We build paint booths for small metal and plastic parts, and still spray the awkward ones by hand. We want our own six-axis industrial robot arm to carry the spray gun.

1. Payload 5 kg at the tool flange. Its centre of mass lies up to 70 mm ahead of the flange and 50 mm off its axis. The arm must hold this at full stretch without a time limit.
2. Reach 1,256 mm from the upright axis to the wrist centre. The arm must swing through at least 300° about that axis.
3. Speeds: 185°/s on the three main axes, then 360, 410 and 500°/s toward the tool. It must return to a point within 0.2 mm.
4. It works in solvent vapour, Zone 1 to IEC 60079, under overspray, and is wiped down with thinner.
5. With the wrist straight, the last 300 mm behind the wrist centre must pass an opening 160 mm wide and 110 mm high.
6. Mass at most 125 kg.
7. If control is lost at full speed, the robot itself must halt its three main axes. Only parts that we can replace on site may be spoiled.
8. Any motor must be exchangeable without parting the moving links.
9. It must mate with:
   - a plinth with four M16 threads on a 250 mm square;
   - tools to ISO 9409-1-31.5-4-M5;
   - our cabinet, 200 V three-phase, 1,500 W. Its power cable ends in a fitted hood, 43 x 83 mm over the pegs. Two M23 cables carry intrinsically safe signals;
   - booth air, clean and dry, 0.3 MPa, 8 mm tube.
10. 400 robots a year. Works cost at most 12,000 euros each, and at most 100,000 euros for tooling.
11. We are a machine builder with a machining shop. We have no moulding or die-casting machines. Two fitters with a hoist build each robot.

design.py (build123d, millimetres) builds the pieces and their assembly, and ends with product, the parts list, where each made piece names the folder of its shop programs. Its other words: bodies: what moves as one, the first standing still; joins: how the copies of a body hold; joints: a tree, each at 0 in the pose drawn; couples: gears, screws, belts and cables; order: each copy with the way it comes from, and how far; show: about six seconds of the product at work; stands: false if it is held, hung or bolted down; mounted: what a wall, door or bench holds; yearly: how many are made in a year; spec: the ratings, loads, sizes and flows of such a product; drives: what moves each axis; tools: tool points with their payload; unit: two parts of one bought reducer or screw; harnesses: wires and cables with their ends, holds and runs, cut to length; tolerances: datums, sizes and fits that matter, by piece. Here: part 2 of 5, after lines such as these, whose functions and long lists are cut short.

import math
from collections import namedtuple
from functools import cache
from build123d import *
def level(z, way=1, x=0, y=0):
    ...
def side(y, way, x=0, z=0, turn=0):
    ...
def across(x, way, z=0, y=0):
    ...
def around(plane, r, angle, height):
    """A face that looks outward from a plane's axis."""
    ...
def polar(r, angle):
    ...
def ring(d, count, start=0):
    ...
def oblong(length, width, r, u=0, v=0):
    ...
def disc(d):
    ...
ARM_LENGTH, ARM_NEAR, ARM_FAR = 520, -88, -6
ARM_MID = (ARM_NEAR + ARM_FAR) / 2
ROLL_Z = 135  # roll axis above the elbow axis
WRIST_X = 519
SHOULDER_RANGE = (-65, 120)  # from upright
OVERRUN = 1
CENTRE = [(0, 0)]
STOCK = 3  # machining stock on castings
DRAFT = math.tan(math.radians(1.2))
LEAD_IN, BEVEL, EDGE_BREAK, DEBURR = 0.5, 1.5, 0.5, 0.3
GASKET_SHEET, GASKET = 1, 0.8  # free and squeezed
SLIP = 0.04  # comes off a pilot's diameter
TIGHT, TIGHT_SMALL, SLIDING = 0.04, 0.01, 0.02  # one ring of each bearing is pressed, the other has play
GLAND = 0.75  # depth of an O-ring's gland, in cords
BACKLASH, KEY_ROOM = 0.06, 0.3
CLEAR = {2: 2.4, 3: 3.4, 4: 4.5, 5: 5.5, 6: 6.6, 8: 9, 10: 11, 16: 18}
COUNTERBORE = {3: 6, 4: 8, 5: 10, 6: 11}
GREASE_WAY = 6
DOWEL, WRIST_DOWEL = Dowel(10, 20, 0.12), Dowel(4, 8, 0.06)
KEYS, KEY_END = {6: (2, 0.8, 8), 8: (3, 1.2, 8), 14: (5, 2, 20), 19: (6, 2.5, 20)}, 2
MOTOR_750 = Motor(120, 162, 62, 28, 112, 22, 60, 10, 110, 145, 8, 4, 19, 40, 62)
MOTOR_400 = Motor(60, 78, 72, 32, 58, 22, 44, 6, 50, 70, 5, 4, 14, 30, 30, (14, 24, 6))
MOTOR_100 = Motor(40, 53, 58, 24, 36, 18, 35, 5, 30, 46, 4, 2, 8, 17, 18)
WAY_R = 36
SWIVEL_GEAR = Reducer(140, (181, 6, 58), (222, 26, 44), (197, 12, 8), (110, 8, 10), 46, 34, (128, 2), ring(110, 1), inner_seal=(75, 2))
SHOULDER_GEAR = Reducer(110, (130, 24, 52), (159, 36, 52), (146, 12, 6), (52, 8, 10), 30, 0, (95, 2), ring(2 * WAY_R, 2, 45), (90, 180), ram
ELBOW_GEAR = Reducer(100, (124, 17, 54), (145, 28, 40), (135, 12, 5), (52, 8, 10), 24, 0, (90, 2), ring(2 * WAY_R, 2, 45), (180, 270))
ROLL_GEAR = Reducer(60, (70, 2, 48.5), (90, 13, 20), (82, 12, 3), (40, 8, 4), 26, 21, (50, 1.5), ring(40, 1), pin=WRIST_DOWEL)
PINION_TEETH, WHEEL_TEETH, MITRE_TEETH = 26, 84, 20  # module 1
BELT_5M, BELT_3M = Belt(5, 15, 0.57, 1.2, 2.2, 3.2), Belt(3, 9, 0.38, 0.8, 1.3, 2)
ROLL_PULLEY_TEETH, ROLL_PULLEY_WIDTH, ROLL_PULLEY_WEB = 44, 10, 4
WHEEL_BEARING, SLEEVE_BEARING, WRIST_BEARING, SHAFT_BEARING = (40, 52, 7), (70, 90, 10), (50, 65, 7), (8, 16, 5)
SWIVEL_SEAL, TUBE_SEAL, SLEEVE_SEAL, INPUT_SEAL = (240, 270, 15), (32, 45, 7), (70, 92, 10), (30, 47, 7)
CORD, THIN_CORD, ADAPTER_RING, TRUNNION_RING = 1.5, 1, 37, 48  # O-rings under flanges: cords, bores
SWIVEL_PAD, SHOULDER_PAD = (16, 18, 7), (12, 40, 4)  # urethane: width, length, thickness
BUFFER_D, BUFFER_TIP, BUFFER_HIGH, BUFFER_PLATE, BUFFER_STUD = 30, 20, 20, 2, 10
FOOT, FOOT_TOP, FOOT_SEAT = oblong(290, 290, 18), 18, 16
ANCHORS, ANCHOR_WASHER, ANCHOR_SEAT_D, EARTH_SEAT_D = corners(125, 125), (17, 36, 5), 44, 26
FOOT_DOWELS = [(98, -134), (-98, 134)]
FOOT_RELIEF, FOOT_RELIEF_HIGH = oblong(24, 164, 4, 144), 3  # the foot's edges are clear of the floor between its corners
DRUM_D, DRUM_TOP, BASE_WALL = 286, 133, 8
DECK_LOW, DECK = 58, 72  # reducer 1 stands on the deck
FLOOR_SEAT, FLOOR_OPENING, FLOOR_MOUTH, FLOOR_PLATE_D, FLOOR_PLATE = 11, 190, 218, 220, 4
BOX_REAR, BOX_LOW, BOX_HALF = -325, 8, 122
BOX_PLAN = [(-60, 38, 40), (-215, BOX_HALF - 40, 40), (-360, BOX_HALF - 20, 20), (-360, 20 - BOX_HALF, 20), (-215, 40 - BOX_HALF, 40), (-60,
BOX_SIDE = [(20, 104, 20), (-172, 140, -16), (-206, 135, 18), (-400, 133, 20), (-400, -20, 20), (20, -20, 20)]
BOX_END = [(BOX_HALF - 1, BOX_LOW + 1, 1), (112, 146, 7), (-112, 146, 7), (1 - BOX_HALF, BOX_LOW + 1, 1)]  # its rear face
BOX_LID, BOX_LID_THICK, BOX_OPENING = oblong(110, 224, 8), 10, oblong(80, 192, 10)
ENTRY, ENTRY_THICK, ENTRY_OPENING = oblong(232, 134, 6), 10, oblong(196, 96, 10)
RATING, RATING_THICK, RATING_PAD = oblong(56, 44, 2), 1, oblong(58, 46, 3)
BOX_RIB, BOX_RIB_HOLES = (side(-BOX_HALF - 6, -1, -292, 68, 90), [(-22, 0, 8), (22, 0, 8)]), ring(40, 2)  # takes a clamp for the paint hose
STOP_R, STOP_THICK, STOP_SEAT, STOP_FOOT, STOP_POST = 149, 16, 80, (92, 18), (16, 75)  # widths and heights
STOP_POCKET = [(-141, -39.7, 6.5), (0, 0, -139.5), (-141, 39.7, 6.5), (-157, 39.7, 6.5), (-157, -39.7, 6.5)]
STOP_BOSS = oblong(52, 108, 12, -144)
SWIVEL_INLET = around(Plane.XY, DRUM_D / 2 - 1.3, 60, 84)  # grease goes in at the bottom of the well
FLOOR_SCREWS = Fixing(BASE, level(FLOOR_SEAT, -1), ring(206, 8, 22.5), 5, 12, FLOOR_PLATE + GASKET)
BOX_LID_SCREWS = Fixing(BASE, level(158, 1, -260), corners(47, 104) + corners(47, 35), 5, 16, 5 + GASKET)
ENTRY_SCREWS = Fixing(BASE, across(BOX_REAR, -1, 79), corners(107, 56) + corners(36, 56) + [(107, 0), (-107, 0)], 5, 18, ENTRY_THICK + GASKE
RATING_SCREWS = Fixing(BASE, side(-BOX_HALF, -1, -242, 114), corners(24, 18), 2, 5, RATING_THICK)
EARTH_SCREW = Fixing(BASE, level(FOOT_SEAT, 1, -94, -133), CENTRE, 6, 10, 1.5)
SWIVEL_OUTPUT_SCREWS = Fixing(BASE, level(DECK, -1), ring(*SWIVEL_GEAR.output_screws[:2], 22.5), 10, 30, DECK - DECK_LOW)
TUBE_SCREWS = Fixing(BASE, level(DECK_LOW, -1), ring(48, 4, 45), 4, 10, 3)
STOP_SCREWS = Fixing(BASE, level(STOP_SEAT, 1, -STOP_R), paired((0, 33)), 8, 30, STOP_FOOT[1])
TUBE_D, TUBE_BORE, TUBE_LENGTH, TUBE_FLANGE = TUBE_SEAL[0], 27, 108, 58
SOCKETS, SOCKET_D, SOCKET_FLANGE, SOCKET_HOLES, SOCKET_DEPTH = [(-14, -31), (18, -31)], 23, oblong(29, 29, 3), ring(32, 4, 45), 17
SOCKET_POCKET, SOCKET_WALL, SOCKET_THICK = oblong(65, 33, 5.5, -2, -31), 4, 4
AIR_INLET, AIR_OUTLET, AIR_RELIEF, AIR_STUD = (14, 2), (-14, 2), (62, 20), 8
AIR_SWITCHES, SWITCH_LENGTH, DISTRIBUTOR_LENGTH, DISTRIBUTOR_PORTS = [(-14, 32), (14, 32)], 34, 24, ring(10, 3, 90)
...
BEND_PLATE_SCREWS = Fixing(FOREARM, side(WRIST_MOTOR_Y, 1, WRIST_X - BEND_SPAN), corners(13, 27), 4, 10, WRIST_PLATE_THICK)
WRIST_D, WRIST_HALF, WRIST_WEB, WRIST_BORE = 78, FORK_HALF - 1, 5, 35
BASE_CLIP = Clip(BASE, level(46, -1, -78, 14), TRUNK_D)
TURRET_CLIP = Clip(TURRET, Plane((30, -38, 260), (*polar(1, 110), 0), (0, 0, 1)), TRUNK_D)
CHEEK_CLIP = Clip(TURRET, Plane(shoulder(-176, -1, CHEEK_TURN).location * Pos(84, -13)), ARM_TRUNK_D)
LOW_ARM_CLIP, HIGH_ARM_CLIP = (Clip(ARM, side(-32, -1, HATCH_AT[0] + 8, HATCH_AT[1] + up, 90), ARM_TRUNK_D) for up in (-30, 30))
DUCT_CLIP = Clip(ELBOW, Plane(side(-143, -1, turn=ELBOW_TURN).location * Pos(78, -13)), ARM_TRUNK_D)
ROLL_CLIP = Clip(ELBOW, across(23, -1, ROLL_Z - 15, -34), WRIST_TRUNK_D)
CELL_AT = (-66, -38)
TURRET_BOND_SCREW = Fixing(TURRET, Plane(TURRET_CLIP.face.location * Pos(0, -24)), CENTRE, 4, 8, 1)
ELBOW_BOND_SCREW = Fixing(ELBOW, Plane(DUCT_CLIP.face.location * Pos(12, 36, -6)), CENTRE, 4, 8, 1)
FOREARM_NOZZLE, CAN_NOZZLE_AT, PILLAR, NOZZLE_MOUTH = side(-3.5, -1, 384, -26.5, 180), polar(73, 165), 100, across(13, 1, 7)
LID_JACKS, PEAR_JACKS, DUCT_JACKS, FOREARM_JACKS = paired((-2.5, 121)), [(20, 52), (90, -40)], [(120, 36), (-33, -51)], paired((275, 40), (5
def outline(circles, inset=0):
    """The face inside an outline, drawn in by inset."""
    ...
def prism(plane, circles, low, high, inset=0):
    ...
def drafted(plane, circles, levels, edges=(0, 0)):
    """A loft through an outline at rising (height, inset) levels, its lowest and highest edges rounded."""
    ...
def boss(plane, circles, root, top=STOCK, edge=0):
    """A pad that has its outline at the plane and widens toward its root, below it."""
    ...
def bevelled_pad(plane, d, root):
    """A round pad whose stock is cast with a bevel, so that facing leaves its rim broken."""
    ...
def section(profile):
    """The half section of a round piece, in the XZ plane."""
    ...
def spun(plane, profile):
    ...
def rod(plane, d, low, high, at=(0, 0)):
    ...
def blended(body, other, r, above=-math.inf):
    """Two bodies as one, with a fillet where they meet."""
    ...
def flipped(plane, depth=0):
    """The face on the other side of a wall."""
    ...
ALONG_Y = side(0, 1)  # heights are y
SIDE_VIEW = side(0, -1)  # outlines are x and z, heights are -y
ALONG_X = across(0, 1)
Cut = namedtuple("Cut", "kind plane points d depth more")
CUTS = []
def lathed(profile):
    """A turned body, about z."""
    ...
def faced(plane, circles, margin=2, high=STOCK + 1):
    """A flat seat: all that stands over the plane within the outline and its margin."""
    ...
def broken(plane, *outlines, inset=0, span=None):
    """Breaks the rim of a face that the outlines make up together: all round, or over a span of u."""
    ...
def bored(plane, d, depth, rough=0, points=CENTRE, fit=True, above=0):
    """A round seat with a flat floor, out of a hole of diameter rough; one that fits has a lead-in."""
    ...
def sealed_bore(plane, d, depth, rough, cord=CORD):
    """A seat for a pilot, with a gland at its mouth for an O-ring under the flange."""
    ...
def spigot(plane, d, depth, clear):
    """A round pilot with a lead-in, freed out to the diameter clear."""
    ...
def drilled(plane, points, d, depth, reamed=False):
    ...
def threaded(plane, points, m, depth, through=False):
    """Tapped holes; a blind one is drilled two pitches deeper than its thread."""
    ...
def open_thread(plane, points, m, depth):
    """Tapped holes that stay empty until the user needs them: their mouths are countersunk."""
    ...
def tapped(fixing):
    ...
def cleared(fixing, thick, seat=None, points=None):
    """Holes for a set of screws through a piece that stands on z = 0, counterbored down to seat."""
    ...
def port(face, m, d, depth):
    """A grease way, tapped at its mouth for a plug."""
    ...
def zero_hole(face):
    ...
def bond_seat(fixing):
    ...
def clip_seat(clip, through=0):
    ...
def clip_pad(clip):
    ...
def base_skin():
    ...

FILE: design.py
@cache
def base_room():
    inside = DRUM_D / 2 - BASE_WALL - 3
    with BuildPart() as room:
        add(drafted(Plane.XY, BOX_PLAN, [(BOX_LOW + BASE_WALL, BASE_WALL), (141, BASE_WALL + 3)], (5, 0)))
        add(prism(SIDE_VIEW, BOX_SIDE, -150, 150, BASE_WALL), mode=Mode.INTERSECT)
        split(bisect_by=across(BOX_REAR + 15, 1))
        add(spun(Plane.XY, [(0, 0), (118, 0), (118, DECK_LOW), (140, DECK_LOW), (140, 150), (0, 150)]), mode=Mode.SUBTRACT)
        add(drafted(Plane.XY, STOP_BOSS, [(DECK_LOW, -2), (DRUM_TOP, -3)], (5, 0)), mode=Mode.SUBTRACT)
        add(spun(Plane.XY, [(0, -STOCK), (FLOOR_MOUTH / 2, -STOCK), (FLOOR_MOUTH / 2, FLOOR_SEAT - STOCK, 3), (FLOOR_OPENING / 2, FLOOR_SEAT - STOCK),
                            (FLOOR_OPENING / 2, 26, 3), (115, 26, 3), (121, 13, 3), (inside, 13, 4), (inside, DECK_LOW + 3, 5),  # under the deck
                            (76, DECK_LOW + 3), (70, DECK_LOW - STOCK), (13, DECK_LOW - STOCK), (13, DECK + 3 + STOCK), (76, DECK + 3 + STOCK),
                            (82, DECK), (inside, DECK, 5), (inside, DRUM_TOP + STOCK), (0, DRUM_TOP + STOCK)]))  # the reducer's well
        add(prism(BOX_LID_SCREWS.face, BOX_OPENING, -30, STOCK))
        add(prism(ENTRY_SCREWS.face, ENTRY_OPENING, -30, STOCK))
        add([boss(BASE_CLIP.face, clip_pad(BASE_CLIP), 18), boss(*FLOOR_RIB, 10)], mode=Mode.SUBTRACT)
    return room.part


def make_base():
    with BuildPart() as base:
        add(base_skin())
        add(base_room(), mode=Mode.SUBTRACT)
        under = level(0, -1)
        faced(under, FOOT)
        bored(under, FLOOR_PLATE_D + 4, FLOOR_SEAT, FLOOR_OPENING, fit=False)
        tapped(FLOOR_SCREWS)
        clip_seat(BASE_CLIP)
        faced(TUBE_SCREWS.face, disc(130))
        sealed_bore(TUBE_SCREWS.face, TUBE_D, 22, 26)
        tapped(TUBE_SCREWS)
        faced(BOX_LID_SCREWS.face, BOX_LID)
        tapped(BOX_LID_SCREWS)
        faced(FLOOR_RIB[0], oblong(46, 176, 22), 0)
        tapped(SOCKET_BRACKET_SCREWS)
        tapped(BOND_SCREWS)
        faced(level(DRUM_TOP), [(0, 0, DRUM_D / 2), (-STOP_R, 34, 26), (-STOP_R, -34, 26)])
        bored(level(DRUM_TOP), SWIVEL_SEAL[1], SWIVEL_SEAL[2], 262)
        faced(level(STOP_SEAT), STOP_POCKET, 0, DRUM_TOP + STOCK + 1 - STOP_SEAT)
        tapped(STOP_SCREWS)
        threaded(SWIVEL_INLET, CENTRE, 10, 12, through=True)
        zero_hole(around(Plane.XY, DRUM_D / 2 - 2, 90, 106))
        faced(level(DECK + 3), disc(164))
        bored(level(DECK + 3), SWIVEL_GEAR.output, 3, TUBE_D)
        drilled(level(DECK), SWIVEL_OUTPUT_SCREWS.points, CLEAR[10], 15)
        drilled(level(DECK), SWIVEL_GEAR.dowels, DOWEL.d, 15, reamed=True)
        bored(level(FOOT_TOP), ANCHOR_SEAT_D, FOOT_TOP - FOOT_SEAT, points=ANCHORS, fit=False, above=1)
        drilled(level(FOOT_SEAT), ANCHORS, CLEAR[16], FOOT_TOP)
        drilled(level(FOOT_TOP), FOOT_DOWELS, 10, FOOT_TOP + 1, reamed=True)
        bored(EARTH_SCREW.face.offset(FOOT_TOP - FOOT_SEAT), EARTH_SEAT_D, FOOT_TOP - FOOT_SEAT, fit=False, above=1)
        tapped(EARTH_SCREW)
        faced(ENTRY_SCREWS.face, oblong(260, 180, 26))
        tapped(ENTRY_SCREWS)
        faced(RATING_SCREWS.face, RATING, 10)
        tapped(RATING_SCREWS)
        open_thread(BOX_RIB[0], BOX_RIB_HOLES, 6, 8)
        broken(under, FOOT, inset=BOX_LOW * DRAFT)
        for turn in (0, 90):
            broken(level(FOOT_RELIEF_HIGH, -1).rotated((0, 0, turn)), FOOT, span=(-FOOT_RELIEF[0][1], FOOT_RELIEF[0][1]))
        corner = math.hypot(*FOOT[0][:2])
        for turn in (45, 135, 225, 315):  # where the anchors' seats run out at the corners
            broken(level(FOOT_SEAT).rotated((0, 0, turn)), [(u, v, FOOT[0][2]) for u, v in ring(2 * corner, 4)], inset=BOX_LOW * DRAFT, span=(corner + 8, 2 * corner))
        broken(level(BOX_LOW, -1), BOX_PLAN, span=(BOX_REAR - STOCK, -STOP_R - STOCK))
        broken(level(DRUM_TOP), disc(DRUM_D - 2 * (DRUM_TOP - BOX_LOW) * DRAFT), STOP_BOSS)
        broken(across(BOX_REAR, -1), BOX_END)
        broken(BOX_LID_SCREWS.face, BOX_LID)
        broken(RATING_SCREWS.face, RATING_PAD)
    return base.part


def flat_piece(circles, thick, fixing, opening=None):
    """A piece cut from sheet, with the holes for its screws."""
    with BuildPart() as piece:
        with BuildSketch():
            add(outline(circles))
            if opening:
                add(opening, mode=Mode.SUBTRACT)
            with Locations(*fixing.points):
                Circle(CLEAR[fixing.m] / 2, mode=Mode.SUBTRACT)
        extrude(amount=thick)
    return piece.part


def plate_cover(circles, thick, fixing):
    """A bevelled plate with its screw heads sunk."""
    CUTS.append(Cut("bevel", level(thick), circles, 0, BEVEL, {}))
    with BuildPart() as plate:
        extrude(outline(circles), amount=thick)
        chamfer(plate.edges().group_by(Axis.Z)[-1], BEVEL)
        cleared(fixing, thick, fixing.grip - GASKET)
    return plate.part


def make_floor_plate():
    return flat_piece(disc(FLOOR_PLATE_D), FLOOR_PLATE, FLOOR_SCREWS)


def make_box_lid():
    return plate_cover(BOX_LID, BOX_LID_THICK, BOX_LID_SCREWS)


def make_rating_plate():
    return flat_piece(RATING, RATING_THICK, RATING_SCREWS)


def entry_blank():
    with BuildSketch() as blank:
        add(outline(ENTRY))
        with Locations(*SOCKETS):
            Circle(SOCKET_D / 2 + 0.3, mode=Mode.SUBTRACT)
        with Locations(POWER_AT):
            add(outline(POWER_WINDOW), mode=Mode.SUBTRACT)
    return blank.sketch


def make_entry_plate():
    outside, inside = level(ENTRY_THICK), Plane((0, 0, 0), (-1, 0, 0), (0, 0, -1))
    with BuildPart() as plate:
        extrude(entry_blank(), amount=ENTRY_THICK)
        cleared(ENTRY_SCREWS, ENTRY_THICK)
        threaded(level(ENTRY_THICK, 1, *POWER_AT), GLAND_PLATE_SCREWS.points, 4, 6.3)  # blind, to keep the purge air in
        faced(inside.offset(SOCKET_WALL - ENTRY_THICK), SOCKET_POCKET, 0, ENTRY_THICK - SOCKET_WALL + 1)
        drilled(outside, SOCKET_SCREWS.points, CLEAR[SOCKET_SCREWS.m], SOCKET_WALL + 0.5)
        threaded(inside, BOARD_SCREWS.points, 3, 6.8)
        threaded(inside, [CELL_AT], 4, 6.1)
        threaded(outside, [AIR_INLET, *AIR_SWITCHES, AIR_OUTLET, AIR_RELIEF], 12, ENTRY_THICK, through=True)
        for face in (outside, inside):
            broken(face, ENTRY)
    return plate.part


def make_gland_plate():
    return flat_piece(GLAND_PLATE, GLAND_PLATE_THICK, GLAND_PLATE_SCREWS, outline(disc(CABLE_GLAND_D + 0.6)))


def make_socket_bracket():  # origin in the middle of the socket's flange
    t, rib = SOCKET_BRACKET_THICK, SOCKET_BRACKET_SCREWS.face.origin - POWER_SCREWS.face.origin
    with BuildPart() as bracket:
        angle = section([(0, SOCKET_BRACKET_TOP), (0, rib.Z + t, t), (-SOCKET_BRACKET_FOOT, rib.Z + t), (-SOCKET_BRACKET_FOOT, rib.Z), (t, rib.Z, 2 * t), (t, SOCKET_BRACKET_TOP)])
        extrude(angle, amount=SOCKET_BRACKET_WIDE / 2, both=True)
        add(prism(ALONG_X, POWER_CUT_OUT, 0, t), mode=Mode.SUBTRACT)
        threaded(across(t, 1), POWER_SCREWS.points, POWER_SCREWS.m, t, through=True)
        drilled(level(rib.Z + t, 1, rib.X), SOCKET_BRACKET_SCREWS.points, CLEAR[SOCKET_BRACKET_SCREWS.m], t + 0.5)
    return bracket.part


def stop_blank():
    with BuildSketch() as blank:
        for width, high in (STOP_FOOT, STOP_POST):
            Rectangle(width, high, align=(Align.CENTER, Align.MIN))
        fillet([v for v in blank.vertices() if (abs(v.X), v.Y) == (STOP_POST[0] / 2, STOP_FOOT[1])], 5)
    return blank.sketch


def make_swivel_stop():  # y is up
    with BuildPart() as stop:
        extrude(stop_blank(), amount=STOP_THICK)
        drilled(side(STOP_FOOT[1], 1, 0, STOP_THICK / 2, 90), STOP_SCREWS.points, CLEAR[STOP_SCREWS.m], STOP_FOOT[1] + 0.5)
    return stop.part


def make_guard_tube():  # keeps the harness off the centre gear
    r, bore, flange = (TUBE_D - SLIP) / 2, TUBE_BORE / 2, TUBE_SCREWS.grip
    with BuildPart() as tube:
        lathed([(bore + 2, -flange), (TUBE_FLANGE / 2, -flange), (TUBE_FLANGE / 2, 0), (r, 0), (r, TUBE_LENGTH - 2), (r - 0.7, TUBE_LENGTH),
                (bore + 1, TUBE_LENGTH), (bore, TUBE_LENGTH - 1), (bore, 2 - flange)])
        drilled(level(-flange, -1), TUBE_SCREWS.points, CLEAR[4], flange + 0.5)
    return tube.part


def make_battery_board():
    with BuildPart() as board:
        extrude(outline(BOARD), amount=BOARD_THICK)
        with Locations(*BOARD_HOLES):
            Hole(1.6)
    return board.part


# ================================================================ turret
def with_ears(circles, fixing, r):
    """An outline with an ear round each screw."""
    with BuildSketch() as plan:
        add(outline(circles))
        with Locations(*fixing.points):
            Circle(r)
    return plan.sketch


def turret_pads():
    return [(side(way * PAD_Y, way, x, PAD_Z, 90), [(-PAD_SPAN, 0, 9), (PAD_SPAN, 0, 9)]) for way in (-1, 1) for x in PAD_X]


@cache
def turret_skin():
    can, cheek, r = shoulder(0, 1), PEAR_SCREWS.face, CAN_D / 2
    wall = blended(prism(Plane.XY, TURRET_PLAN, 120, TURRET_TOP + STOCK), drafted(SIDE_VIEW, NECK, [(0, -2.5), (156, 1)], (0, 22)), 10)
    for pad in turret_pads():
        wall = blended(wall, boss(*pad, 36), 3)
    with BuildPart() as skin:
        add(wall)
        split(bisect_by=level(168))
        add(spun(Plane.XY, SKIRT))
        add(spun(can, [(0, CAN_START + 2), (r, CAN_START + 2), (r - 3, CAN_END + STOCK), (0, CAN_END + STOCK)]))
        add(drafted(shoulder(CAN_START, -1), CAN_FLANGE, [(-22, 0.5), (0, 0)], (3, 2)))
        add(boss(CAN_PAD, CAN_PAD_PLAN, 20))
        add(drafted(SIDE_VIEW, BRIDGE, [(-104, 2), (-CAN_START - 4, 0)], (10, 6)))
        add(drafted(cheek, PEAR, [(CHEEK_OUT - CHEEK_IN + 3, -1.5), (STOCK, 0)], (8, 0)))
        add([drafted(cheek, [(u, v, PEAR_EAR)], [(-20, -0.4), (STOCK, 0)], (5, 0)) for u, v in PEAR_SCREWS.points])
        add(spun(can, [(0, -160), (RING_D / 2 - 4, -160), (RING_D / 2 + 1, -146, 20), (RING_D / 2 + 1, CHEEK_IN, 3), (0, CHEEK_IN)]))
        add([prism(shoulder(ARM_MID, way, BAR_TURN), SADDLE, *SADDLE_SPAN) for way in (-1, 1)])
        add(prism(BAR_SCREWS.face, SADDLE_SLOT, 0, BAR_THICK), mode=Mode.SUBTRACT)
        add(rod(SWIVEL_OUTLET, 18, -50, 0))
        add([boss(face, circles, root, edge=5).cut(rod(Plane.XY, 2 * SKIRT_INSIDE + 2, 0, 167)) for face, circles, root, _ in SKIRT_PADS])
        add(prism(Plane.XY, oblong(42, 14, 2, 143), 137, 168))  # stop lug under the skirt
        add(drafted(Plane.XY, SKIRT_POCKET, [(150, -1), (SKIRT_POCKET_TOP, 0)], (0, 4)), mode=Mode.SUBTRACT)
    return skin.part


@cache
def turret_room():
    can, cheek, r = shoulder(0, 1), PEAR_SCREWS.face, CAN_D / 2 - TURRET_WALL
    with BuildPart() as room:
        add(drafted(Plane.XY, TURRET_PLAN, [(TURRET_FLOOR + STOCK, TURRET_WALL + 5), (192, TURRET_WALL), (TURRET_TOP - 24, TURRET_WALL),
                                            (TURRET_TOP - 15, TURRET_RIM), (TURRET_TOP + STOCK, TURRET_RIM)], (5, 0)))
        add(spun(Plane.XY, [(0, TURRET_SEAT - STOCK), (87, TURRET_SEAT - STOCK), (87, GEAR_ROOF - STOCK, 5), (19, GEAR_ROOF - STOCK), (19, 170), (0, 170)]))
        add(rod(SWIVEL_MOTOR_SCREWS.face, MOTOR_400.pilot - 2 * STOCK, -25, 10))
        add(spun(can, [(0, CAN_START), (CAN_MOUTH / 2, CAN_START), (CAN_MOUTH / 2, CAN_SEAT + STOCK), (r, CAN_SEAT + STOCK, 5), (r - 2.5, CAN_END - 20),
                       (CAN_OPENING / 2, CAN_END - 15), (CAN_OPENING / 2, CAN_END + STOCK), (0, CAN_END + STOCK)]))
        add(drafted(SIDE_VIEW, oblong(114, 74, 10, 95, 213), [(-96, 0), (-38, 0)], (5, 5)))
        add(drafted(cheek, PEAR, [(CHEEK_OUT - CHEEK_IN + SLEEVE_WALL + STOCK, TURRET_WALL - 1), (-22, TURRET_WALL), (-16, CHEEK_RIM), (STOCK, CHEEK_RIM)], (4, 0)))
        add(drafted(SIDE_VIEW, NECK, [(50, TURRET_WALL), (148, TURRET_WALL + 1)], (8, 15)))
        add(rod(can, SLEEVE_PILOT - 2 * STOCK, -130, CHEEK_IN))
        add([rod(cheek, CHEEK_RIB_D, CHEEK_OUT - CHEEK_IN, 0, at) for at in PEAR_SCREWS.points[:4]], mode=Mode.SUBTRACT)
        add(boss(CHEEK_CLIP.face, oblong(14, 50, 5, 0, -8), 14), mode=Mode.SUBTRACT)
        add(boss(TURRET_CLIP.face, oblong(14, 70, 5, 0, -17), 13), mode=Mode.SUBTRACT)
    return room.part


def sleeve_seat(fixing):
    """The bore, face and threads in a cheek for the cable sleeve."""
    bored(fixing.face.offset(STOCK), SLEEVE_FLANGE[0] + 2, STOCK, SLEEVE_PILOT - 2 * STOCK, fit=False, above=1)
    sealed_bore(fixing.face, SLEEVE_PILOT, SLEEVE_WALL + 1, SLEEVE_PILOT - 2 * STOCK)
    tapped(fixing)


def make_turret():
    with BuildPart() as turret:
        add(turret_skin())
        add(turret_room(), mode=Mode.SUBTRACT)
        under, roof = SWIVEL_CASE_SCREWS.face, level(GEAR_ROOF, -1)
        faced(under, disc(250))
        spigot(under, TRACK_BORE + TRACK_GRIP, TRACK_HIGH - TURRET_SEAT, 252)
        bored(under, SWIVEL_GEAR.body[0], 15, 174)
        tapped(SWIVEL_CASE_SCREWS)
        faced(roof, disc(160))
        bored(roof, WHEEL_BEARING[1], WHEEL_BEARING[2], 38)
        bored(roof.offset(-WHEEL_BEARING[2]), TUBE_SEAL[1], TUBE_SEAL[2] + 1, 38)
        bored(level(GEAR_ROOF, -1, SWIVEL_MOTOR_X), MOTOR_400.pilot, 22, 44)
        faced(LID_SCREWS.face, TURRET_PLAN, 1.5)
        tapped(LID_SCREWS)
        faced(SWIVEL_MOTOR_SCREWS.face, oblong(64, 64, 10))
        bored(SWIVEL_MOTOR_SCREWS.face, MOTOR_400.pilot + 2 * (LEAD_IN + THIN_CORD), GLAND * THIN_CORD, MOTOR_400.pilot, fit=False)
        tapped(SWIVEL_MOTOR_SCREWS)
        port(SWIVEL_OUTLET, 10, 8, 86)
        zero_hole(around(Plane.XY, 168, 90, 144))
        zero_hole(around(shoulder(0, -1), 105, -60, -25))
        bond_seat(TURRET_BOND_SCREW)
        clip_seat(TURRET_CLIP)
        faced(CAN_PAD, CAN_PAD_PLAN, 6)
        open_thread(CAN_PAD, [(12, -20)], EYE_M, EYE_DEPTH)  # for an eye bolt
        open_thread(shoulder(CAN_START, -1), LIMIT_HOLES, 8, 12)
        tapped(BAR_SCREWS)
        faced(CAP_SCREWS.face, disc(CAN_D))
        tapped(CAP_SCREWS)
        seat = SHOULDER_CASE_SCREWS.face
        bored(seat.offset(STOCK), SHOULDER_GEAR.flange[0] + 3, STOCK, CAN_MOUTH, fit=False, above=1)
        sealed_bore(seat, SHOULDER_GEAR.body[0], CAN_SEAT - SHOULDER_SEAL_SEAT, CAN_MOUTH)
        tapped(SHOULDER_CASE_SCREWS)
        faced(PEAR_SCREWS.face, PEAR, 6)
        tapped(PEAR_SCREWS)
        clip_seat(CHEEK_CLIP)
        sleeve_seat(SHOULDER_SLEEVE_SCREWS)
        for pad, circles in turret_pads():
            faced(pad, circles, high=40)
            open_thread(pad, ring(2 * PAD_SPAN, 2), 8, 11)
        for pad, circles, _, holes in SKIRT_PADS:
            faced(pad, circles, 5)
            open_thread(pad, holes, 4, 5)
        for k, pad in enumerate(turret_pads()):  # the second one's foot is sunk in the skirt's pad
            broken(*pad, span=(-PAD_SPAN / 2, 2 * PAD_SPAN) if k == 1 else None)
        broken(LID_SCREWS.face, TURRET_PLAN, span=TURRET_RIM_OPEN)
        broken(CAN_PAD, CAN_PAD_PLAN)
        broken(CAP_SCREWS.face, disc(CAN_D - 6))
        broken(PEAR_SCREWS.face, PEAR, *([(u, v, PEAR_EAR)] for u, v in PEAR_SCREWS.points))
    return turret.part


def hump(wall):
    """The lid's faceted hump, or the room under it."""
    high, slope = HUMP_HIGH - LID_FLANGE, (HUMP_FOOT - HUMP_TOP) / (HUMP_HIGH - LID_FLANGE)
    low, top = -STOCK - 1 if wall else LID_FLANGE - 1, HUMP_HIGH - wall
    with BuildPart() as solid:
        revolve(section([(0, low), *[(HUMP_FOOT - 1.2 * wall - (z - LID_FLANGE) * slope, z) for z in (low, top)], (0, top)]), Axis.Z)
        for way, foot, crest in HUMP_FACETS:
            facet = Plane((*polar(foot, way), LID_FLANGE), z_dir=(*polar(high, way), foot - crest))
            split(bisect_by=facet.offset(-wall), keep=Keep.BOTTOM)
        fillet([e for e in solid.edges() if e.bounding_box().size.Z > 20], 16 - wall)
        split(bisect_by=Plane(Pos(HUMP_CREST, 0, HUMP_HIGH) * Rot(0, HUMP_FALL, 0)).offset(-wall), keep=Keep.BOTTOM)
        fillet(solid.faces().sort_by(Axis.Z)[-1].edges().sort_by(Axis.X)[-1], 15 - wall)
        roof = [e for face in solid.faces() if face.normal_at().Z > 0.9 for e in face.edges()]
        fillet([e for e in roof if roof.count(e) == 1], 9 - wall)
    return solid.part


def turret_lid_casting():
    with BuildPart() as lid:
        add(blended(drafted(Plane.XY, TURRET_PLAN, [(-STOCK, -0.2), (LID_FLANGE, 0.2)], (0, 2)), hump(0), 3))
        add(hump(LID_WALL), mode=Mode.SUBTRACT)
    return lid.part


def cast_cover(casting, circles, fixing, thick, jacks=()):
    """A cover with its gasket face milled and its screw seats sunk."""
    with BuildPart() as cover:
        add(casting)
        faced(level(0, -1), circles, 6)
        cleared(fixing, thick, fixing.grip - GASKET)
        if jacks:
            threaded(level(0, -1), [(u, -v) for u, v in jacks], 4, thick, through=True)
    return cover.part


def make_turret_lid():
    return cast_cover(turret_lid_casting(), TURRET_PLAN, LID_SCREWS, LID_FLANGE + 1, LID_JACKS)


def domed(circles, dome, flange, high):
    """The outside of a cover: a flange, and a rounded dome blended into it."""
    rim = drafted(Plane.XY, circles, [(-STOCK, -0.2), (flange, 0.2)], (0, 2.5))
    return blended(rim, drafted(Plane.XY, dome, [(flange - 1, 0), (high, 2)], (0, 11)), 2)


def dome_room(dome, high):
    return drafted(Plane.XY, dome, [(-STOCK - 1, COVER_WALL - 1), (high - COVER_WALL, COVER_WALL + 2)], (0, 7))


def pear_cover_casting():
    with BuildPart() as cover:
        add(domed(PEAR, PEAR_DOME, PEAR_FLANGE, PEAR_HIGH))
        add([drafted(Plane.XY, [(u, v, PEAR_EAR)], [(-STOCK, -0.2), (PEAR_FLANGE + 1.5, 0.3)], (0, 1)) for u, v in PEAR_SCREWS.points])
        add([boss(level(PEAR_BOSS_HIGH), circles, 12, 0, 1.5) for circles in PEAR_BOSSES])
        add(dome_room(PEAR_DOME, PEAR_HIGH), mode=Mode.SUBTRACT)
    return cover.part


def make_pear_cover():
    return cast_cover(pear_cover_casting(), PEAR, PEAR_SCREWS, PEAR_BOSS_HIGH, PEAR_JACKS)


def can_cap_casting():
    r, inside = CAN_D / 2 - 3, CAP_HIGH - COVER_WALL
    with BuildPart() as cap:
        revolve(section([(0, inside), (CAN_OPENING / 2 - 4, inside, 6), (CAN_OPENING / 2 - 1, -STOCK), (r + 0.1, -STOCK), (r - 0.6, CAP_HIGH, 9), (0, CAP_HIGH)]), Axis.Z)
    return cap.part


def make_can_cap():
    return cast_cover(can_cap_casting(), disc(CAN_D - 6), CAP_SCREWS, CAP_HIGH)


def bar_blank():
    with BuildSketch() as blank:
        add(outline(BAR_ARMS))
        Rectangle(SHOULDER_PAD[1], BAR_WIDE)
        fillet([v for v in blank.vertices() if abs(v.X) < SHOULDER_PAD[1] / 2 + 1 and abs(v.Y) < BAR_WIDE / 2 - 1], 3)
    return blank.sketch


def make_shoulder_stop():
    with BuildPart() as bar:
        extrude(bar_blank(), amount=BAR_THICK)
        bored(level(BAR_THICK), COUNTERBORE[BAR_SCREWS.m], BAR_THICK - BAR_SCREWS.grip, points=BAR_SCREWS.points, fit=False)
        drilled(level(BAR_SCREWS.grip), BAR_SCREWS.points, 5, BAR_SCREWS.grip + 0.5)  # wide, so that the saddles take the blow
    return bar.part


def make_seal_track():
    r, bore, high, (lead, ramp) = SWIVEL_SEAL[0] / 2, TRACK_BORE / 2, TRACK_HIGH - TRACK_LOW, TRACK_LEAD
    with BuildPart() as track:
        lathed([(bore, 0), (r - lead, 0), (r, ramp), (r, high), (bore + 1, high), (bore, high - 1)])
    return track.part


def make_cable_sleeve():  # hollow trunnion of shoulder and elbow
    (flange, thick), pilot, journal, bore = SLEEVE_FLANGE, (SLEEVE_PILOT - SLIP) / 2, (SLEEVE_BEARING[0] - SLIDING) / 2, SLEEVE_BORE / 2
    with BuildPart() as sleeve:
        lathed([(bore + 3, -thick), (flange / 2, -thick), (flange / 2, 0), (pilot, 0), (pilot, SLEEVE_WALL - 2), (journal, SLEEVE_WALL),
                (journal, SLEEVE_LENGTH - 1.5), (journal - 0.7, SLEEVE_LENGTH), (bore + 2, SLEEVE_LENGTH), (bore, SLEEVE_LENGTH - 2), (bore, 3 - thick)])
        drilled(level(-thick, -1), SHOULDER_SLEEVE_SCREWS.points, CLEAR[4], thick + 0.5)
    return sleeve.part


def make_motor_adapter():  # between reducer 2 and its motor
    r, case, seal, pilot, top = ADAPTER_D / 2, SHOULDER_GEAR.flange[0] / 2, INPUT_SEAL[1] / 2, MOTOR_750.pilot / 2, ADAPTER_THICK
    gland = ADAPTER_RING / 2 + CORD
    with BuildPart() as adapter:
        lathed([(17, GLAND * CORD), (gland, GLAND * CORD), (gland, 0), (case, 0), (case, LEAD_IN - 3), (case + LEAD_IN, -3), (r, -3), (r, top), (pilot + LEAD_IN, top), (pilot, top - LEAD_IN),
                (pilot, top - 4), (seal + LEAD_IN, top - 4), (seal, top - 5), (seal, 3), (17, 3)])
        cleared(SHOULDER_CASE_SCREWS, top, CAN_SEAT + SHOULDER_CASE_SCREWS.grip - ADAPTER_Y)
        threaded(level(top), SHOULDER_MOTOR_SCREWS.points, 8, top, through=True)
        threaded(level(top), [CAN_NOZZLE_AT], 5, 7)
    return adapter.part

def spur_teeth(teeth):
    """The outline of an involute gear of module 1, with a tooth on +x."""
    base, root, tip = teeth / 2 * math.cos(math.radians(20)), teeth / 2 - 1.25, teeth / 2 + 1

    def half(r):
        roll = math.acos(min(base / r, 1))
        return math.degrees((math.pi / 2 - BACKLASH) / teeth + math.tan(math.radians(20)) - math.radians(20) - math.tan(roll) + roll)

    edges, radii = [], (root, teeth / 2, tip)
    for k in range(teeth):
        rising, falling, following = ([polar(r, 360 * n / teeth + s * half(r)) for r in radii] for n, s in ((k, -1), (k, 1), (k + 1, -1)))
        edges += [Edge.make_three_point_arc(*rising), Edge.make_line(rising[2], falling[2]), Edge.make_three_point_arc(*falling[::-1]), Edge.make_line(falling[0], following[0])]
    return Face(Wire(edges))


def keyway(d, low, high):
    width, over, _ = KEYS[d]
    return Solid.make_box(d / 2 + over + KEY_ROOM, width, high - low, Plane((0, -width / 2, low)))


def pinion_blank():
    bore, tip = MOTOR_400.shaft / 2, PINION_TEETH / 2 + 1
    return [(bore + 0.3, 0), (tip - 0.3, 0), (tip, 0.3), (tip, PINION_WIDTH), (PINION_HUB / 2, PINION_WIDTH), (PINION_HUB / 2, PINION_LENGTH),
            (bore + LEAD_IN, PINION_LENGTH), (bore, PINION_LENGTH - LEAD_IN), (bore, 0.3)]


def make_swivel_pinion():
    with BuildPart() as pinion:
        extrude(spur_teeth(PINION_TEETH), amount=PINION_LENGTH, dir=(0, 0, 1))
        revolve(section(pinion_blank()), Axis.Z, mode=Mode.INTERSECT)
        add(keyway(MOTOR_400.shaft, 0, PINION_LENGTH), mode=Mode.SUBTRACT)
        threaded(side(PINION_HUB / 2, 1, 0, PINION_SCREW), CENTRE, 4, 6, through=True)
    return pinion.part


# ================================================================ lower arm
def barrel(plane, d, near, far):
    """A joint's barrel along y, slightly crowned and widest at the arm's parting."""
    def flank(end):
        fall = abs(end - ARM_MID) * DRAFT
        return Edge.make_spline([Vector(d / 2, ARM_MID), Vector(d / 2 - 0.55 * fall, (ARM_MID + end) / 2), Vector(d / 2 - 1.2 * fall, end)])

    ends = Wire.make_polygon([flank(far) @ 1, (0, far), (0, near), flank(near) @ 1], close=False)
    return plane * Solid.revolve(Plane.XZ * Face(Wire([flank(near), flank(far), *ends.edges()])), 360, Axis.Z)


def arm_beam(wall):
    lean = (ARM_FAR - ARM_MID) * DRAFT
    return drafted(SIDE_VIEW, ARM_SIDE, [(wall - ARM_FAR, wall + lean), (-ARM_MID, wall), (-ARM_NEAR - wall, wall + lean)], (ARM_EDGE - wall,) * 2)


def arm_pad(at):
    return side(ARM_PAD_Y, -1, *at), [(-ARM_PAD_SPAN, 0, 11), (ARM_PAD_SPAN, 0, 11)]


def arm_rib(z, turn, circles, near, far):
    """A rib along a joint's axis, from y = near to far."""
    return prism(side(0, -1, 0, z, turn), circles, -far, -near)


def lug_plane(limit, way):
    return Plane(side(ARM_MID, -1, turn=BAR_TURN + limit + way * OVERRUN).location * Pos(0, way * (BAR_WIDE / 2 + SHOULDER_PAD[2])))


def hub_lug(limit, way):
    """It meets the pad on one side of the shoulder's stop."""
    half = SHOULDER_PAD[1] / 2
    return drafted(lug_plane(limit, way), [(u, way * v, r) for u, v, r in HUB_LUG[::way]], [(-half, half * DRAFT), (0, 0), (half, half * DRAFT)], (3, 3))


@cache
def lower_arm_skin():
    head, r, beam = side(0, 1, 0, ARM_LENGTH, 90), HUB_D / 2, arm_beam(0)
    hub = [(0, HUB_NEAR - STOCK), (RING_D / 2, HUB_NEAR - STOCK), (r - 0.6, -74, 35), (r, ARM_MID), (r - 1.3, HUB_FAR + STOCK), (0, HUB_FAR + STOCK)]
    for pad in [*(boss(*arm_pad(at), 14) for at in ARM_PADS), boss(HATCH_SCREWS.face, HATCH, 20)]:
        beam = blended(beam, pad, 3)
    with BuildPart() as skin:
        add(blended(blended(beam, barrel(head, HEAD_D, HEAD_NEAR - 35, HEAD_FAR + STOCK), 18), spun(side(0, 1, turn=-90), hub), 14))
        add(rod(head, 190, HEAD_NEAR - 40, HEAD_NEAR - STOCK), mode=Mode.SUBTRACT)
        add(boss(HEAD_BOSS, disc(24), 10, 0, 2))
        add([hub_lug(limit, way) for limit, way in zip(SHOULDER_RANGE, (-1, 1))])
        add([drafted(*FRONT_PAD, [(-2, -2), (0, 0)]), drafted(*HUB_MARK, [(-4, -2), (0, 0)])])
    return skin.part


@cache
def lower_arm_room():
    hub, head = side(0, 1, turn=-90), side(0, 1, 0, ARM_LENGTH, 90)
    with BuildPart() as room:
        add(arm_beam(ARM_WALL))
        add(rod(head, 112, HEAD_NEAR, HEAD_NEAR + 26), mode=Mode.SUBTRACT)
        add(drafted(hub, disc(HUB_D - 2 * ARM_WALL), [(-71, 1), (ARM_FAR - ARM_WALL - 3, 1.5)], (3, 3)))
        add(rod(hub, 84, HUB_FACE - HUB_WEB - STOCK, 0), mode=Mode.SUBTRACT)
        add(drafted(head, disc(HEAD_D - 2 * ARM_WALL), [(HEAD_NEAR + 26, 1), (HEAD_FACE - HEAD_WEB - STOCK, 2.5)], (3, 6)))
        throat = drafted(head, disc(HEAD_D - 2 * ARM_WALL), [(ARM_FAR - 2 * ARM_WALL, 2 - HEAD_THROAT - ARM_WALL), (ARM_FAR + HEAD_THROAT, 2 + ARM_WALL)])
        add(throat & prism(SIDE_VIEW, ARM_SIDE, -HEAD_FAR, -ARM_MID, ARM_WALL + 3))
        for axis, near, far in ((hub, HUB_NEAR, HUB_FAR), (head, HEAD_NEAR, HEAD_FAR)):
            add(rod(axis, ARM_MOUTH, near - STOCK, near + 30))
            add(rod(axis, 30, -40, far + STOCK))
        add(rod(hub, SHOULDER_GEAR.output - 2 * STOCK, HUB_FACE + STOCK, HUB_FAR + STOCK))
        add(rod(head, ELBOW_GEAR.output - 2 * STOCK, HEAD_FACE + STOCK, HEAD_FAR + STOCK))
        add(prism(HATCH_SCREWS.face, HATCH_OPENING, -30, STOCK))
        add([boss(clip.face, clip_pad(clip), 22) for clip in (LOW_ARM_CLIP, HIGH_ARM_CLIP)], mode=Mode.SUBTRACT)
        add(boss(ARM_BOND_SCREW.face, disc(13), 22), mode=Mode.SUBTRACT)
        add(rod(HEAD_BOSS, 20, -EYE_DEPTH - 9, 0), mode=Mode.SUBTRACT)  # keeps the eye bolt's hole blind
        add([arm_rib(0, turn, HUB_RIB, HUB_NEAR, HUB_FACE) for turn in HUB_RIB_TURNS], mode=Mode.SUBTRACT)
        add([arm_rib(ARM_LENGTH, turn, HEAD_RIB, HEAD_NEAR, HEAD_FACE) for turn in HEAD_RIB_TURNS], mode=Mode.SUBTRACT)
        add([drafted(Plane(Pos(0, 0, ARM_LENGTH) * strike.location), disc(64), [(-13, 12), (-4, 0), (12, 0)]) for strike in STRIKES], mode=Mode.SUBTRACT)
    return room.part


def make_lower_arm():
    with BuildPart() as arm:
        add(lower_arm_skin())
        add(lower_arm_room(), mode=Mode.SUBTRACT)
        for z, near, far, d, gear, screws in ((0, HUB_NEAR, HUB_FAR, HUB_D, SHOULDER_GEAR, SHOULDER_OUTPUT_SCREWS),
                                              (ARM_LENGTH, HEAD_NEAR, HEAD_FAR, HEAD_D, ELBOW_GEAR, ELBOW_OUTPUT_SCREWS)):
            cable_side, drive_side, web = side(near, -1, 0, z), side(far, 1, 0, z), flipped(screws.face)
            faced(drive_side, disc(d))
            bored(drive_side, gear.output, far - web.origin.Y, 30)
            thick = screws.grip - CLAMP_RING[2]
            drilled(web, screws.points, CLEAR[screws.m], thick + STOCK + 1)
            drilled(web, gear.dowels, DOWEL.d, thick + STOCK + 1, reamed=True)
            drilled(web, [polar(WAY_R, angle) for angle in gear.ways], GREASE_WAY, 9)
            faced(cable_side, disc(HEAD_D), 14)
            bored(cable_side, SLEEVE_SEAL[1], SLEEVE_SEAL[2], ARM_MOUTH)
            bored(cable_side.offset(-SLEEVE_SEAL[2]), SLEEVE_BEARING[1] - TIGHT, SLEEVE_BEARING[2], ARM_MOUTH)
            faced(screws.face.offset(thick), disc(CLAMP_RING[1]), 1.5)
        for mouth, length in ARM_PORTS:
            port(mouth, 10, 5, length - 1)
        zero_hole(around(SIDE_VIEW, HUB_D / 2 - 1, -60, -4))
        zero_hole(around(side(0, -1, 0, ARM_LENGTH), HEAD_D / 2 - 0.5, 150, 82))
        faced(HATCH_SCREWS.face, HATCH, 6)
        tapped(HATCH_SCREWS)
        broken(HATCH_SCREWS.face, HATCH)
        broken(side(HEAD_NEAR, -1, 0, ARM_LENGTH, 108), disc(HEAD_D), inset=1, span=(-40, HEAD_D))  # as far as the beam's blend
        for at in ARM_PADS:
            faced(*arm_pad(at))
            open_thread(arm_pad(at)[0], ring(2 * ARM_PAD_SPAN, 2), 6, 9)
            broken(*arm_pad(at))
        clip_seat(LOW_ARM_CLIP)
        clip_seat(HIGH_ARM_CLIP)
        bond_seat(ARM_BOND_SCREW)
        open_thread(HEAD_BOSS, CENTRE, EYE_M, EYE_DEPTH)
        threaded(lug_plane(SHOULDER_RANGE[1], 1).offset(SHOULDER_PAD[1] / 2), [(91, 13)], 4, 6)  # takes a switch dog
    return arm.part


def make_clamp_ring():
    bore, d, thick = CLAMP_RING
    with BuildPart() as washer:
        lathed([(bore / 2, 0), (d / 2, 0), (d / 2, thick), (bore / 2, thick)])
        cleared(SHOULDER_OUTPUT_SCREWS, thick)
    return washer.part


def make_arm_hatch():
    return plate_cover(HATCH, HATCH_THICK, HATCH_SCREWS)


# ================================================================ elbow housing
@cache
def elbow_housing_skin():
    body, cross = across(0, 1, BODY_Z), side(0, 1, *ELBOW_MOTOR_AT)
    tube = blended(rod(body.rotated((90, 0, 0)), BODY_D, BODY_REAR - STOCK, BODY_FRONT + 20), boss(TOP_SCREWS.face, TOP_COVER, 36), 6)
    with BuildPart() as skin:
        add(blended(tube, spun(cross, [(0, DUCT_BACK - 8), (37, DUCT_BACK - 8), (39, 0), (0, 0)]), 8))
        split(bisect_by=body.offset(BODY_FRONT), keep=Keep.BOTTOM)
        add([rod(cross, 100, 0, BELT_IN + 10), boss(*BARREL_RIB, 9, 0, 2)])
        add(drafted(body, BODY_COLLAR, [(86, 0), (BODY_FRONT + STOCK, 0)], (14, 0)))
        add(rod(across(0, 1, ROLL_Z), ROLL_GEAR.flange[0] + 2 * STOCK, BODY_FRONT, ROLL_SEAT + STOCK))
        add(drafted(DUCT_SCREWS.face, DUCT_CHEEK, [(DUCT_OUT - DUCT_BACK, -0.7), (STOCK, 0)], (6, 0)))
        add(spun(ALONG_Y, [(0, DUCT_BACK - 8), (RING_D / 2 + 1, DUCT_BACK - 8), (RING_D / 2 + 1, DUCT_IN, 3), (0, DUCT_IN)]))
        add(drafted(BELT_COVER_SCREWS.face, BELT_CHEEK, [(BELT_IN - BELT_OUT, -1.2), (STOCK, 0)], (10, 0)))
        add([boss(seat, disc(BUFFER_D), root, 0) for seat, root in zip(BUFFER_SEATS, (38, 54))])
    return skin.part


@cache
def elbow_housing_room():
    body, cross, wall, motor = across(0, 1, BODY_Z), side(0, 1, *ELBOW_MOTOR_AT, -90), ELBOW_WALL, ELBOW_PLATE_SCREWS.face
    with BuildPart() as room:
        add(drafted(body, disc(BODY_D - 2 * wall), [(BODY_REAR - STOCK, 0), (BODY_FRONT - 9, 0)], (0, 4)))
        add(prism(TOP_SCREWS.face, TOP_OPENING, -50, STOCK))
        add(rod(across(0, 1, ROLL_Z), ROLL_GEAR.body[0] - 2 * STOCK, 100, ROLL_SEAT + STOCK))
        add(rod(cross, 60, DUCT_BACK - 12, 0))
        add(rod(cross, 100 - 2 * wall, wall, BELT_IN + 20))
        add(drafted(DUCT_SCREWS.face, DUCT_CHEEK, [(DUCT_OUT - DUCT_BACK + wall, ELBOW_RIM - 1), (STOCK, ELBOW_RIM - 1)], (3, 0)))
        add(rod(ALONG_Y, 106, DUCT_BACK - 10, DUCT_IN - SLEEVE_WALL - STOCK))
        add(rod(ALONG_Y, SLEEVE_PILOT - 2 * STOCK, DUCT_BACK, DUCT_IN))
        add(drafted(BELT_COVER_SCREWS.face, BELT_CHEEK, [(ELBOW_SEAT + STOCK - BELT_OUT, wall), (-20, wall), (-14, ELBOW_RIM), (STOCK, ELBOW_RIM)], (4, 0)))
        add(rod(ALONG_Y, ELBOW_GEAR.body[0] - 2 * STOCK, BELT_IN, ELBOW_SEAT + 10))
        add([prism(motor, oblong(36, 24, 4, -22, v), -36, STOCK) for v in (-43, 43)], mode=Mode.SUBTRACT)  # ledges for the motor plate
        add([prism(BRACKET_SCREWS.face, oblong(20, 30, 3, 17.5, v), -15, STOCK) for v in (-33.5, 33.5)], mode=Mode.SUBTRACT)  # and for the bracket
        add([rod(REAR_SCREWS.face, REAR_BOSS, -15, STOCK, at) for at in REAR_SCREWS.points], mode=Mode.SUBTRACT)
        add(boss(DUCT_CLIP.face, clip_pad(DUCT_CLIP), 20), mode=Mode.SUBTRACT)
        add(boss(ELBOW_BOND_SCREW.face, disc(12), 14), mode=Mode.SUBTRACT)
        add(prism(ROLL_CLIP.face, clip_pad(ROLL_CLIP), -14, STOCK), mode=Mode.SUBTRACT)
        add(prism(ROLL_CLIP.face, oblong(12, 40, 3, 0, -18), -13, -2), mode=Mode.SUBTRACT)
    return room.part


def make_elbow_housing():
    with BuildPart() as housing:
        add(elbow_housing_skin())
        add(elbow_housing_room(), mode=Mode.SUBTRACT)
        seat, nose = ELBOW_CASE_SCREWS.face, ROLL_CASE_SCREWS.face
        faced(BELT_COVER_SCREWS.face, BELT_CHEEK)
        tapped(BELT_COVER_SCREWS)
        faced(ELBOW_PLATE_SCREWS.face, [(0, 0, 39), (-38, 41, 7), (-38, -41, 7)], 1.5, 10)
        tapped(ELBOW_PLATE_SCREWS)
        bored(seat.offset(STOCK), ELBOW_GEAR.flange[0] + 3, STOCK, 118, fit=False, above=1)
        sealed_bore(seat, ELBOW_GEAR.body[0], ELBOW_SEAT - BELT_IN + 1, 118)
        tapped(ELBOW_CASE_SCREWS)
        faced(DUCT_SCREWS.face, DUCT_CHEEK)
        tapped(DUCT_SCREWS)
        sleeve_seat(ELBOW_SLEEVE_SCREWS)
        clip_seat(DUCT_CLIP)
        faced(nose, disc(ROLL_GEAR.flange[0] + 8))
        spigot(nose, ROLL_GEAR.flange[0], ROLL_SEAT - BODY_FRONT, 176)
        sealed_bore(nose, ROLL_GEAR.body[0], 30, ROLL_GEAR.body[0] - 2 * STOCK)
        tapped(ROLL_CASE_SCREWS)
        faced(REAR_SCREWS.face, disc(BODY_D), 0.5)
        tapped(REAR_SCREWS)
        clip_seat(ROLL_CLIP)
        faced(TOP_SCREWS.face, TOP_COVER, 6)
        tapped(TOP_SCREWS)
        faced(BRACKET_SCREWS.face, oblong(18, 61, 4.5, 9.2), 0, 16)
        tapped(BRACKET_SCREWS)
        bond_seat(ELBOW_BOND_SCREW)
        for face in BUFFER_SEATS:
            threaded(face, CENTRE, 8, BUFFER_STUD + 2)
        for face in COLLAR_HOLES:
            threaded(face, CENTRE, 4, 6)
        zero_hole(around(SIDE_VIEW, RING_D / 2 + 1, 150, 100))
        zero_hole(around(across(0, 1, ROLL_Z), 59, -90, BODY_FRONT - 6))
        for fixing, circles in ((BELT_COVER_SCREWS, BELT_CHEEK), (DUCT_SCREWS, DUCT_CHEEK), (REAR_SCREWS, disc(BODY_D)), (TOP_SCREWS, TOP_COVER)):
            broken(fixing.face, circles)
        broken(across(BODY_FRONT, 1, BODY_Z).rotated((90, 0, 0)), [(v, -u, r) for u, v, r in BODY_COLLAR], span=(-BODY_D, BODY_D / 2 - 6))  # up to the top's boss
    return housing.part


def duct_cover_casting():
    with BuildPart() as cover:
        add(domed(DUCT_CHEEK, DUCT_DOME, ELBOW_FLANGE, DUCT_HIGH))
        add([boss(Plane(Pos(u, v, DUCT_BOSS_HIGH) * Rot(0, 0, turn)), DUCT_BOSS, 12, 0, 2) for u, v, turn in DUCT_BOSSES])
        add(dome_room(DUCT_DOME, DUCT_HIGH), mode=Mode.SUBTRACT)
    return cover.part


def make_duct_cover():
    return cast_cover(duct_cover_casting(), DUCT_CHEEK, DUCT_SCREWS, DUCT_BOSS_HIGH, DUCT_JACKS)


def belt_cover_skin():
    return drafted(Plane.XY, BELT_CHEEK, [(-STOCK, -0.2), (BELT_HIGH, 0.8)], (0, 8))


def belt_cover_room():
    with BuildPart() as room:
        add(drafted(Plane.XY, BELT_CHEEK, [(-STOCK, 4.5), (BELT_HIGH - COVER_WALL, 5.5)], (0, 4)))
        add([rod(Plane.XY, 11, -STOCK, BELT_HIGH, at) for at in BELT_COVER_SCREWS.points], mode=Mode.SUBTRACT)
    return room.part


def make_belt_cover():
    return cast_cover(belt_cover_skin() - belt_cover_room(), BELT_CHEEK, BELT_COVER_SCREWS, BELT_HIGH)


def rear_cover_casting():
    with BuildPart() as cover:
        r, inside = BODY_D / 2, REAR_HIGH - COVER_WALL
        revolve(section([(0, inside), (r - 29, inside, 20), (r - 14, 1, 3), (r - 13, -STOCK), (r + 0.1, -STOCK), (r - 0.1, 6, 2), (r - 14, 6, 5), (r - 28, REAR_HIGH, 24), (0, REAR_HIGH)]), Axis.Z)
    return cover.part


def make_rear_cover():
    return cast_cover(rear_cover_casting(), disc(BODY_D), REAR_SCREWS, 6)


def make_top_cover():
    with BuildPart() as cover:
        extrude(outline(TOP_COVER), amount=TOP_COVER_THICK)
        for step in TOP_STEPS:
            faced(level(TOP_FLANGE), step, 0, TOP_COVER_THICK - TOP_FLANGE + 1)
        cleared(TOP_SCREWS, TOP_FLANGE)
        threaded(level(TOP_COVER_THICK), TOP_PAD_HOLES, 5, 7)
    return cover.part


def slotted_blank(circles, motor, fixing):
    """A motor plate that slides along u to tension its belt."""
    with BuildSketch() as blank:
        add(outline(circles))
        Circle(motor.pilot / 2 + 0.2, mode=Mode.SUBTRACT)
        with Locations(*fixing.points):
            SlotCenterToCenter(3, CLEAR[fixing.m], mode=Mode.SUBTRACT)
    return blank.sketch


def make_elbow_motor_plate():
    with BuildPart() as plate:
        extrude(slotted_blank(ELBOW_PLATE, MOTOR_400, ELBOW_PLATE_SCREWS), amount=ELBOW_PLATE_THICK)
        threaded(level(ELBOW_PLATE_THICK), ELBOW_MOTOR_SCREWS.points, MOTOR_400.m, ELBOW_PLATE_THICK, through=True)
    return plate.part


def make_wrist_motor_plate():
    with BuildPart() as plate:
        extrude(slotted_blank(WRIST_PLATE, MOTOR_100, BEND_PLATE_SCREWS), amount=WRIST_PLATE_THICK)
        threaded(level(WRIST_PLATE_THICK), ring(MOTOR_100.pcd, 2, 45), MOTOR_100.m, WRIST_PLATE_THICK, through=True)
    return plate.part


def make_roll_motor_bracket():  # origin on the motor's axis, at its flange; the motor rises into the fork
    t, seat = BRACKET_THICK, BRACKET_SEAT - ROLL_Z - ROLL_SPAN
    with BuildPart() as bracket:
        angle = section([(0, -BRACKET_DROP), (t, -BRACKET_DROP), (t, seat, t), (BRACKET_FOOT, seat), (BRACKET_FOOT, seat + t), (0, seat + t, 2 * t)])
        extrude(angle, amount=BRACKET_WIDE / 2, both=True)
        add(prism(ALONG_X, [(0, 0, MOTOR_100.pilot / 2 + 0.2), (0, -20, MOTOR_100.pilot / 2 + 0.2)], -1, t + 1), mode=Mode.SUBTRACT)
        threaded(across(0, -1), ROLL_MOTOR_SCREWS.points, MOTOR_100.m, t, through=True)
        drilled(level(seat + t), BRACKET_SCREWS.points, CLEAR[4], t + 0.5)
    return bracket.part


def toothed(belt, teeth):
    """The outline of a pulley, with a round groove on +x."""
    r = teeth * belt.pitch / (2 * math.pi) - belt.land
    with BuildSketch() as wheel:
        Circle(r)
        with PolarLocations(r - belt.depth + belt.groove / 2 + 1, teeth):
            SlotCenterToCenter(2, belt.groove, mode=Mode.SUBTRACT)
    return wheel.sketch


def roll_pulley_blank():
    r, seat, bore = ROLL_PULLEY_TEETH * BELT_3M.pitch / (2 * math.pi) - BELT_3M.land, ROLL_INPUT_D / 2, ROLL_GEAR.hollow / 2
    low, high = -3, ROLL_PULLEY_WIDTH - 3
    return [(bore, 0), (seat, 0), (seat, low + 0.3), (seat + 0.3, low), (r, low), (r, high), (seat, high), (seat, ROLL_PULLEY_WEB), (bore, ROLL_PULLEY_WEB)]


def make_roll_pulley():
    with BuildPart() as pulley:
        extrude(toothed(BELT_3M, ROLL_PULLEY_TEETH), amount=ROLL_PULLEY_WIDTH, both=True)
        revolve(section([(r + (r > ROLL_INPUT_D / 2 + 1), z) for r, z in roll_pulley_blank()]), Axis.Z, mode=Mode.INTERSECT)
        cleared(ROLL_PULLEY_SCREWS, ROLL_PULLEY_WEB)
    return pulley.part


# ================================================================ forearm
def fork_gap(wall):
    return prism(Plane.XY, oblong(400, 2 * FORK_RAW, 12, FORK_ROOT + 200), -70, 70, -wall)


@cache
def forearm_skin():
    half, r = FOREARM_HALF + STOCK, FOREARM_NECK / 2
    with BuildPart() as skin:
        add(drafted(SIDE_VIEW, FOREARM_SIDE, [(-half, 0.2), (0, -FOREARM_CROWN), (half, 0.2)]))
        add(spun(ALONG_X, [(0, FOREARM_START - STOCK), (r, FOREARM_START - STOCK), (r, 195, 60), (r - 8, 240), (0, 240)]))
        add(fork_gap(0), mode=Mode.SUBTRACT)
        gap = [e for face in skin.faces() if face.center().X > FORK_ROOT - 1 and abs(face.normal_at().Z) < 1e-6 and face.center().X < WRIST_X for e in face.edges()
               if abs(e.center().Y) < FORK_RAW + 1]
        chamfer([e for e in gap if gap.count(e) == 1], FORK_EDGE)
        add([bevelled_pad(side(way * FORK_HALF, -way, WRIST_X), WRIST_D, FORK_RAW - FORK_HALF + 1) for way in (-1, 1)])
        add(bevelled_pad(ACCESS_SCREWS.face, ACCESS_COVER_D, ACCESS_FACE - FORK_ROOT + 1))
    return skin.part
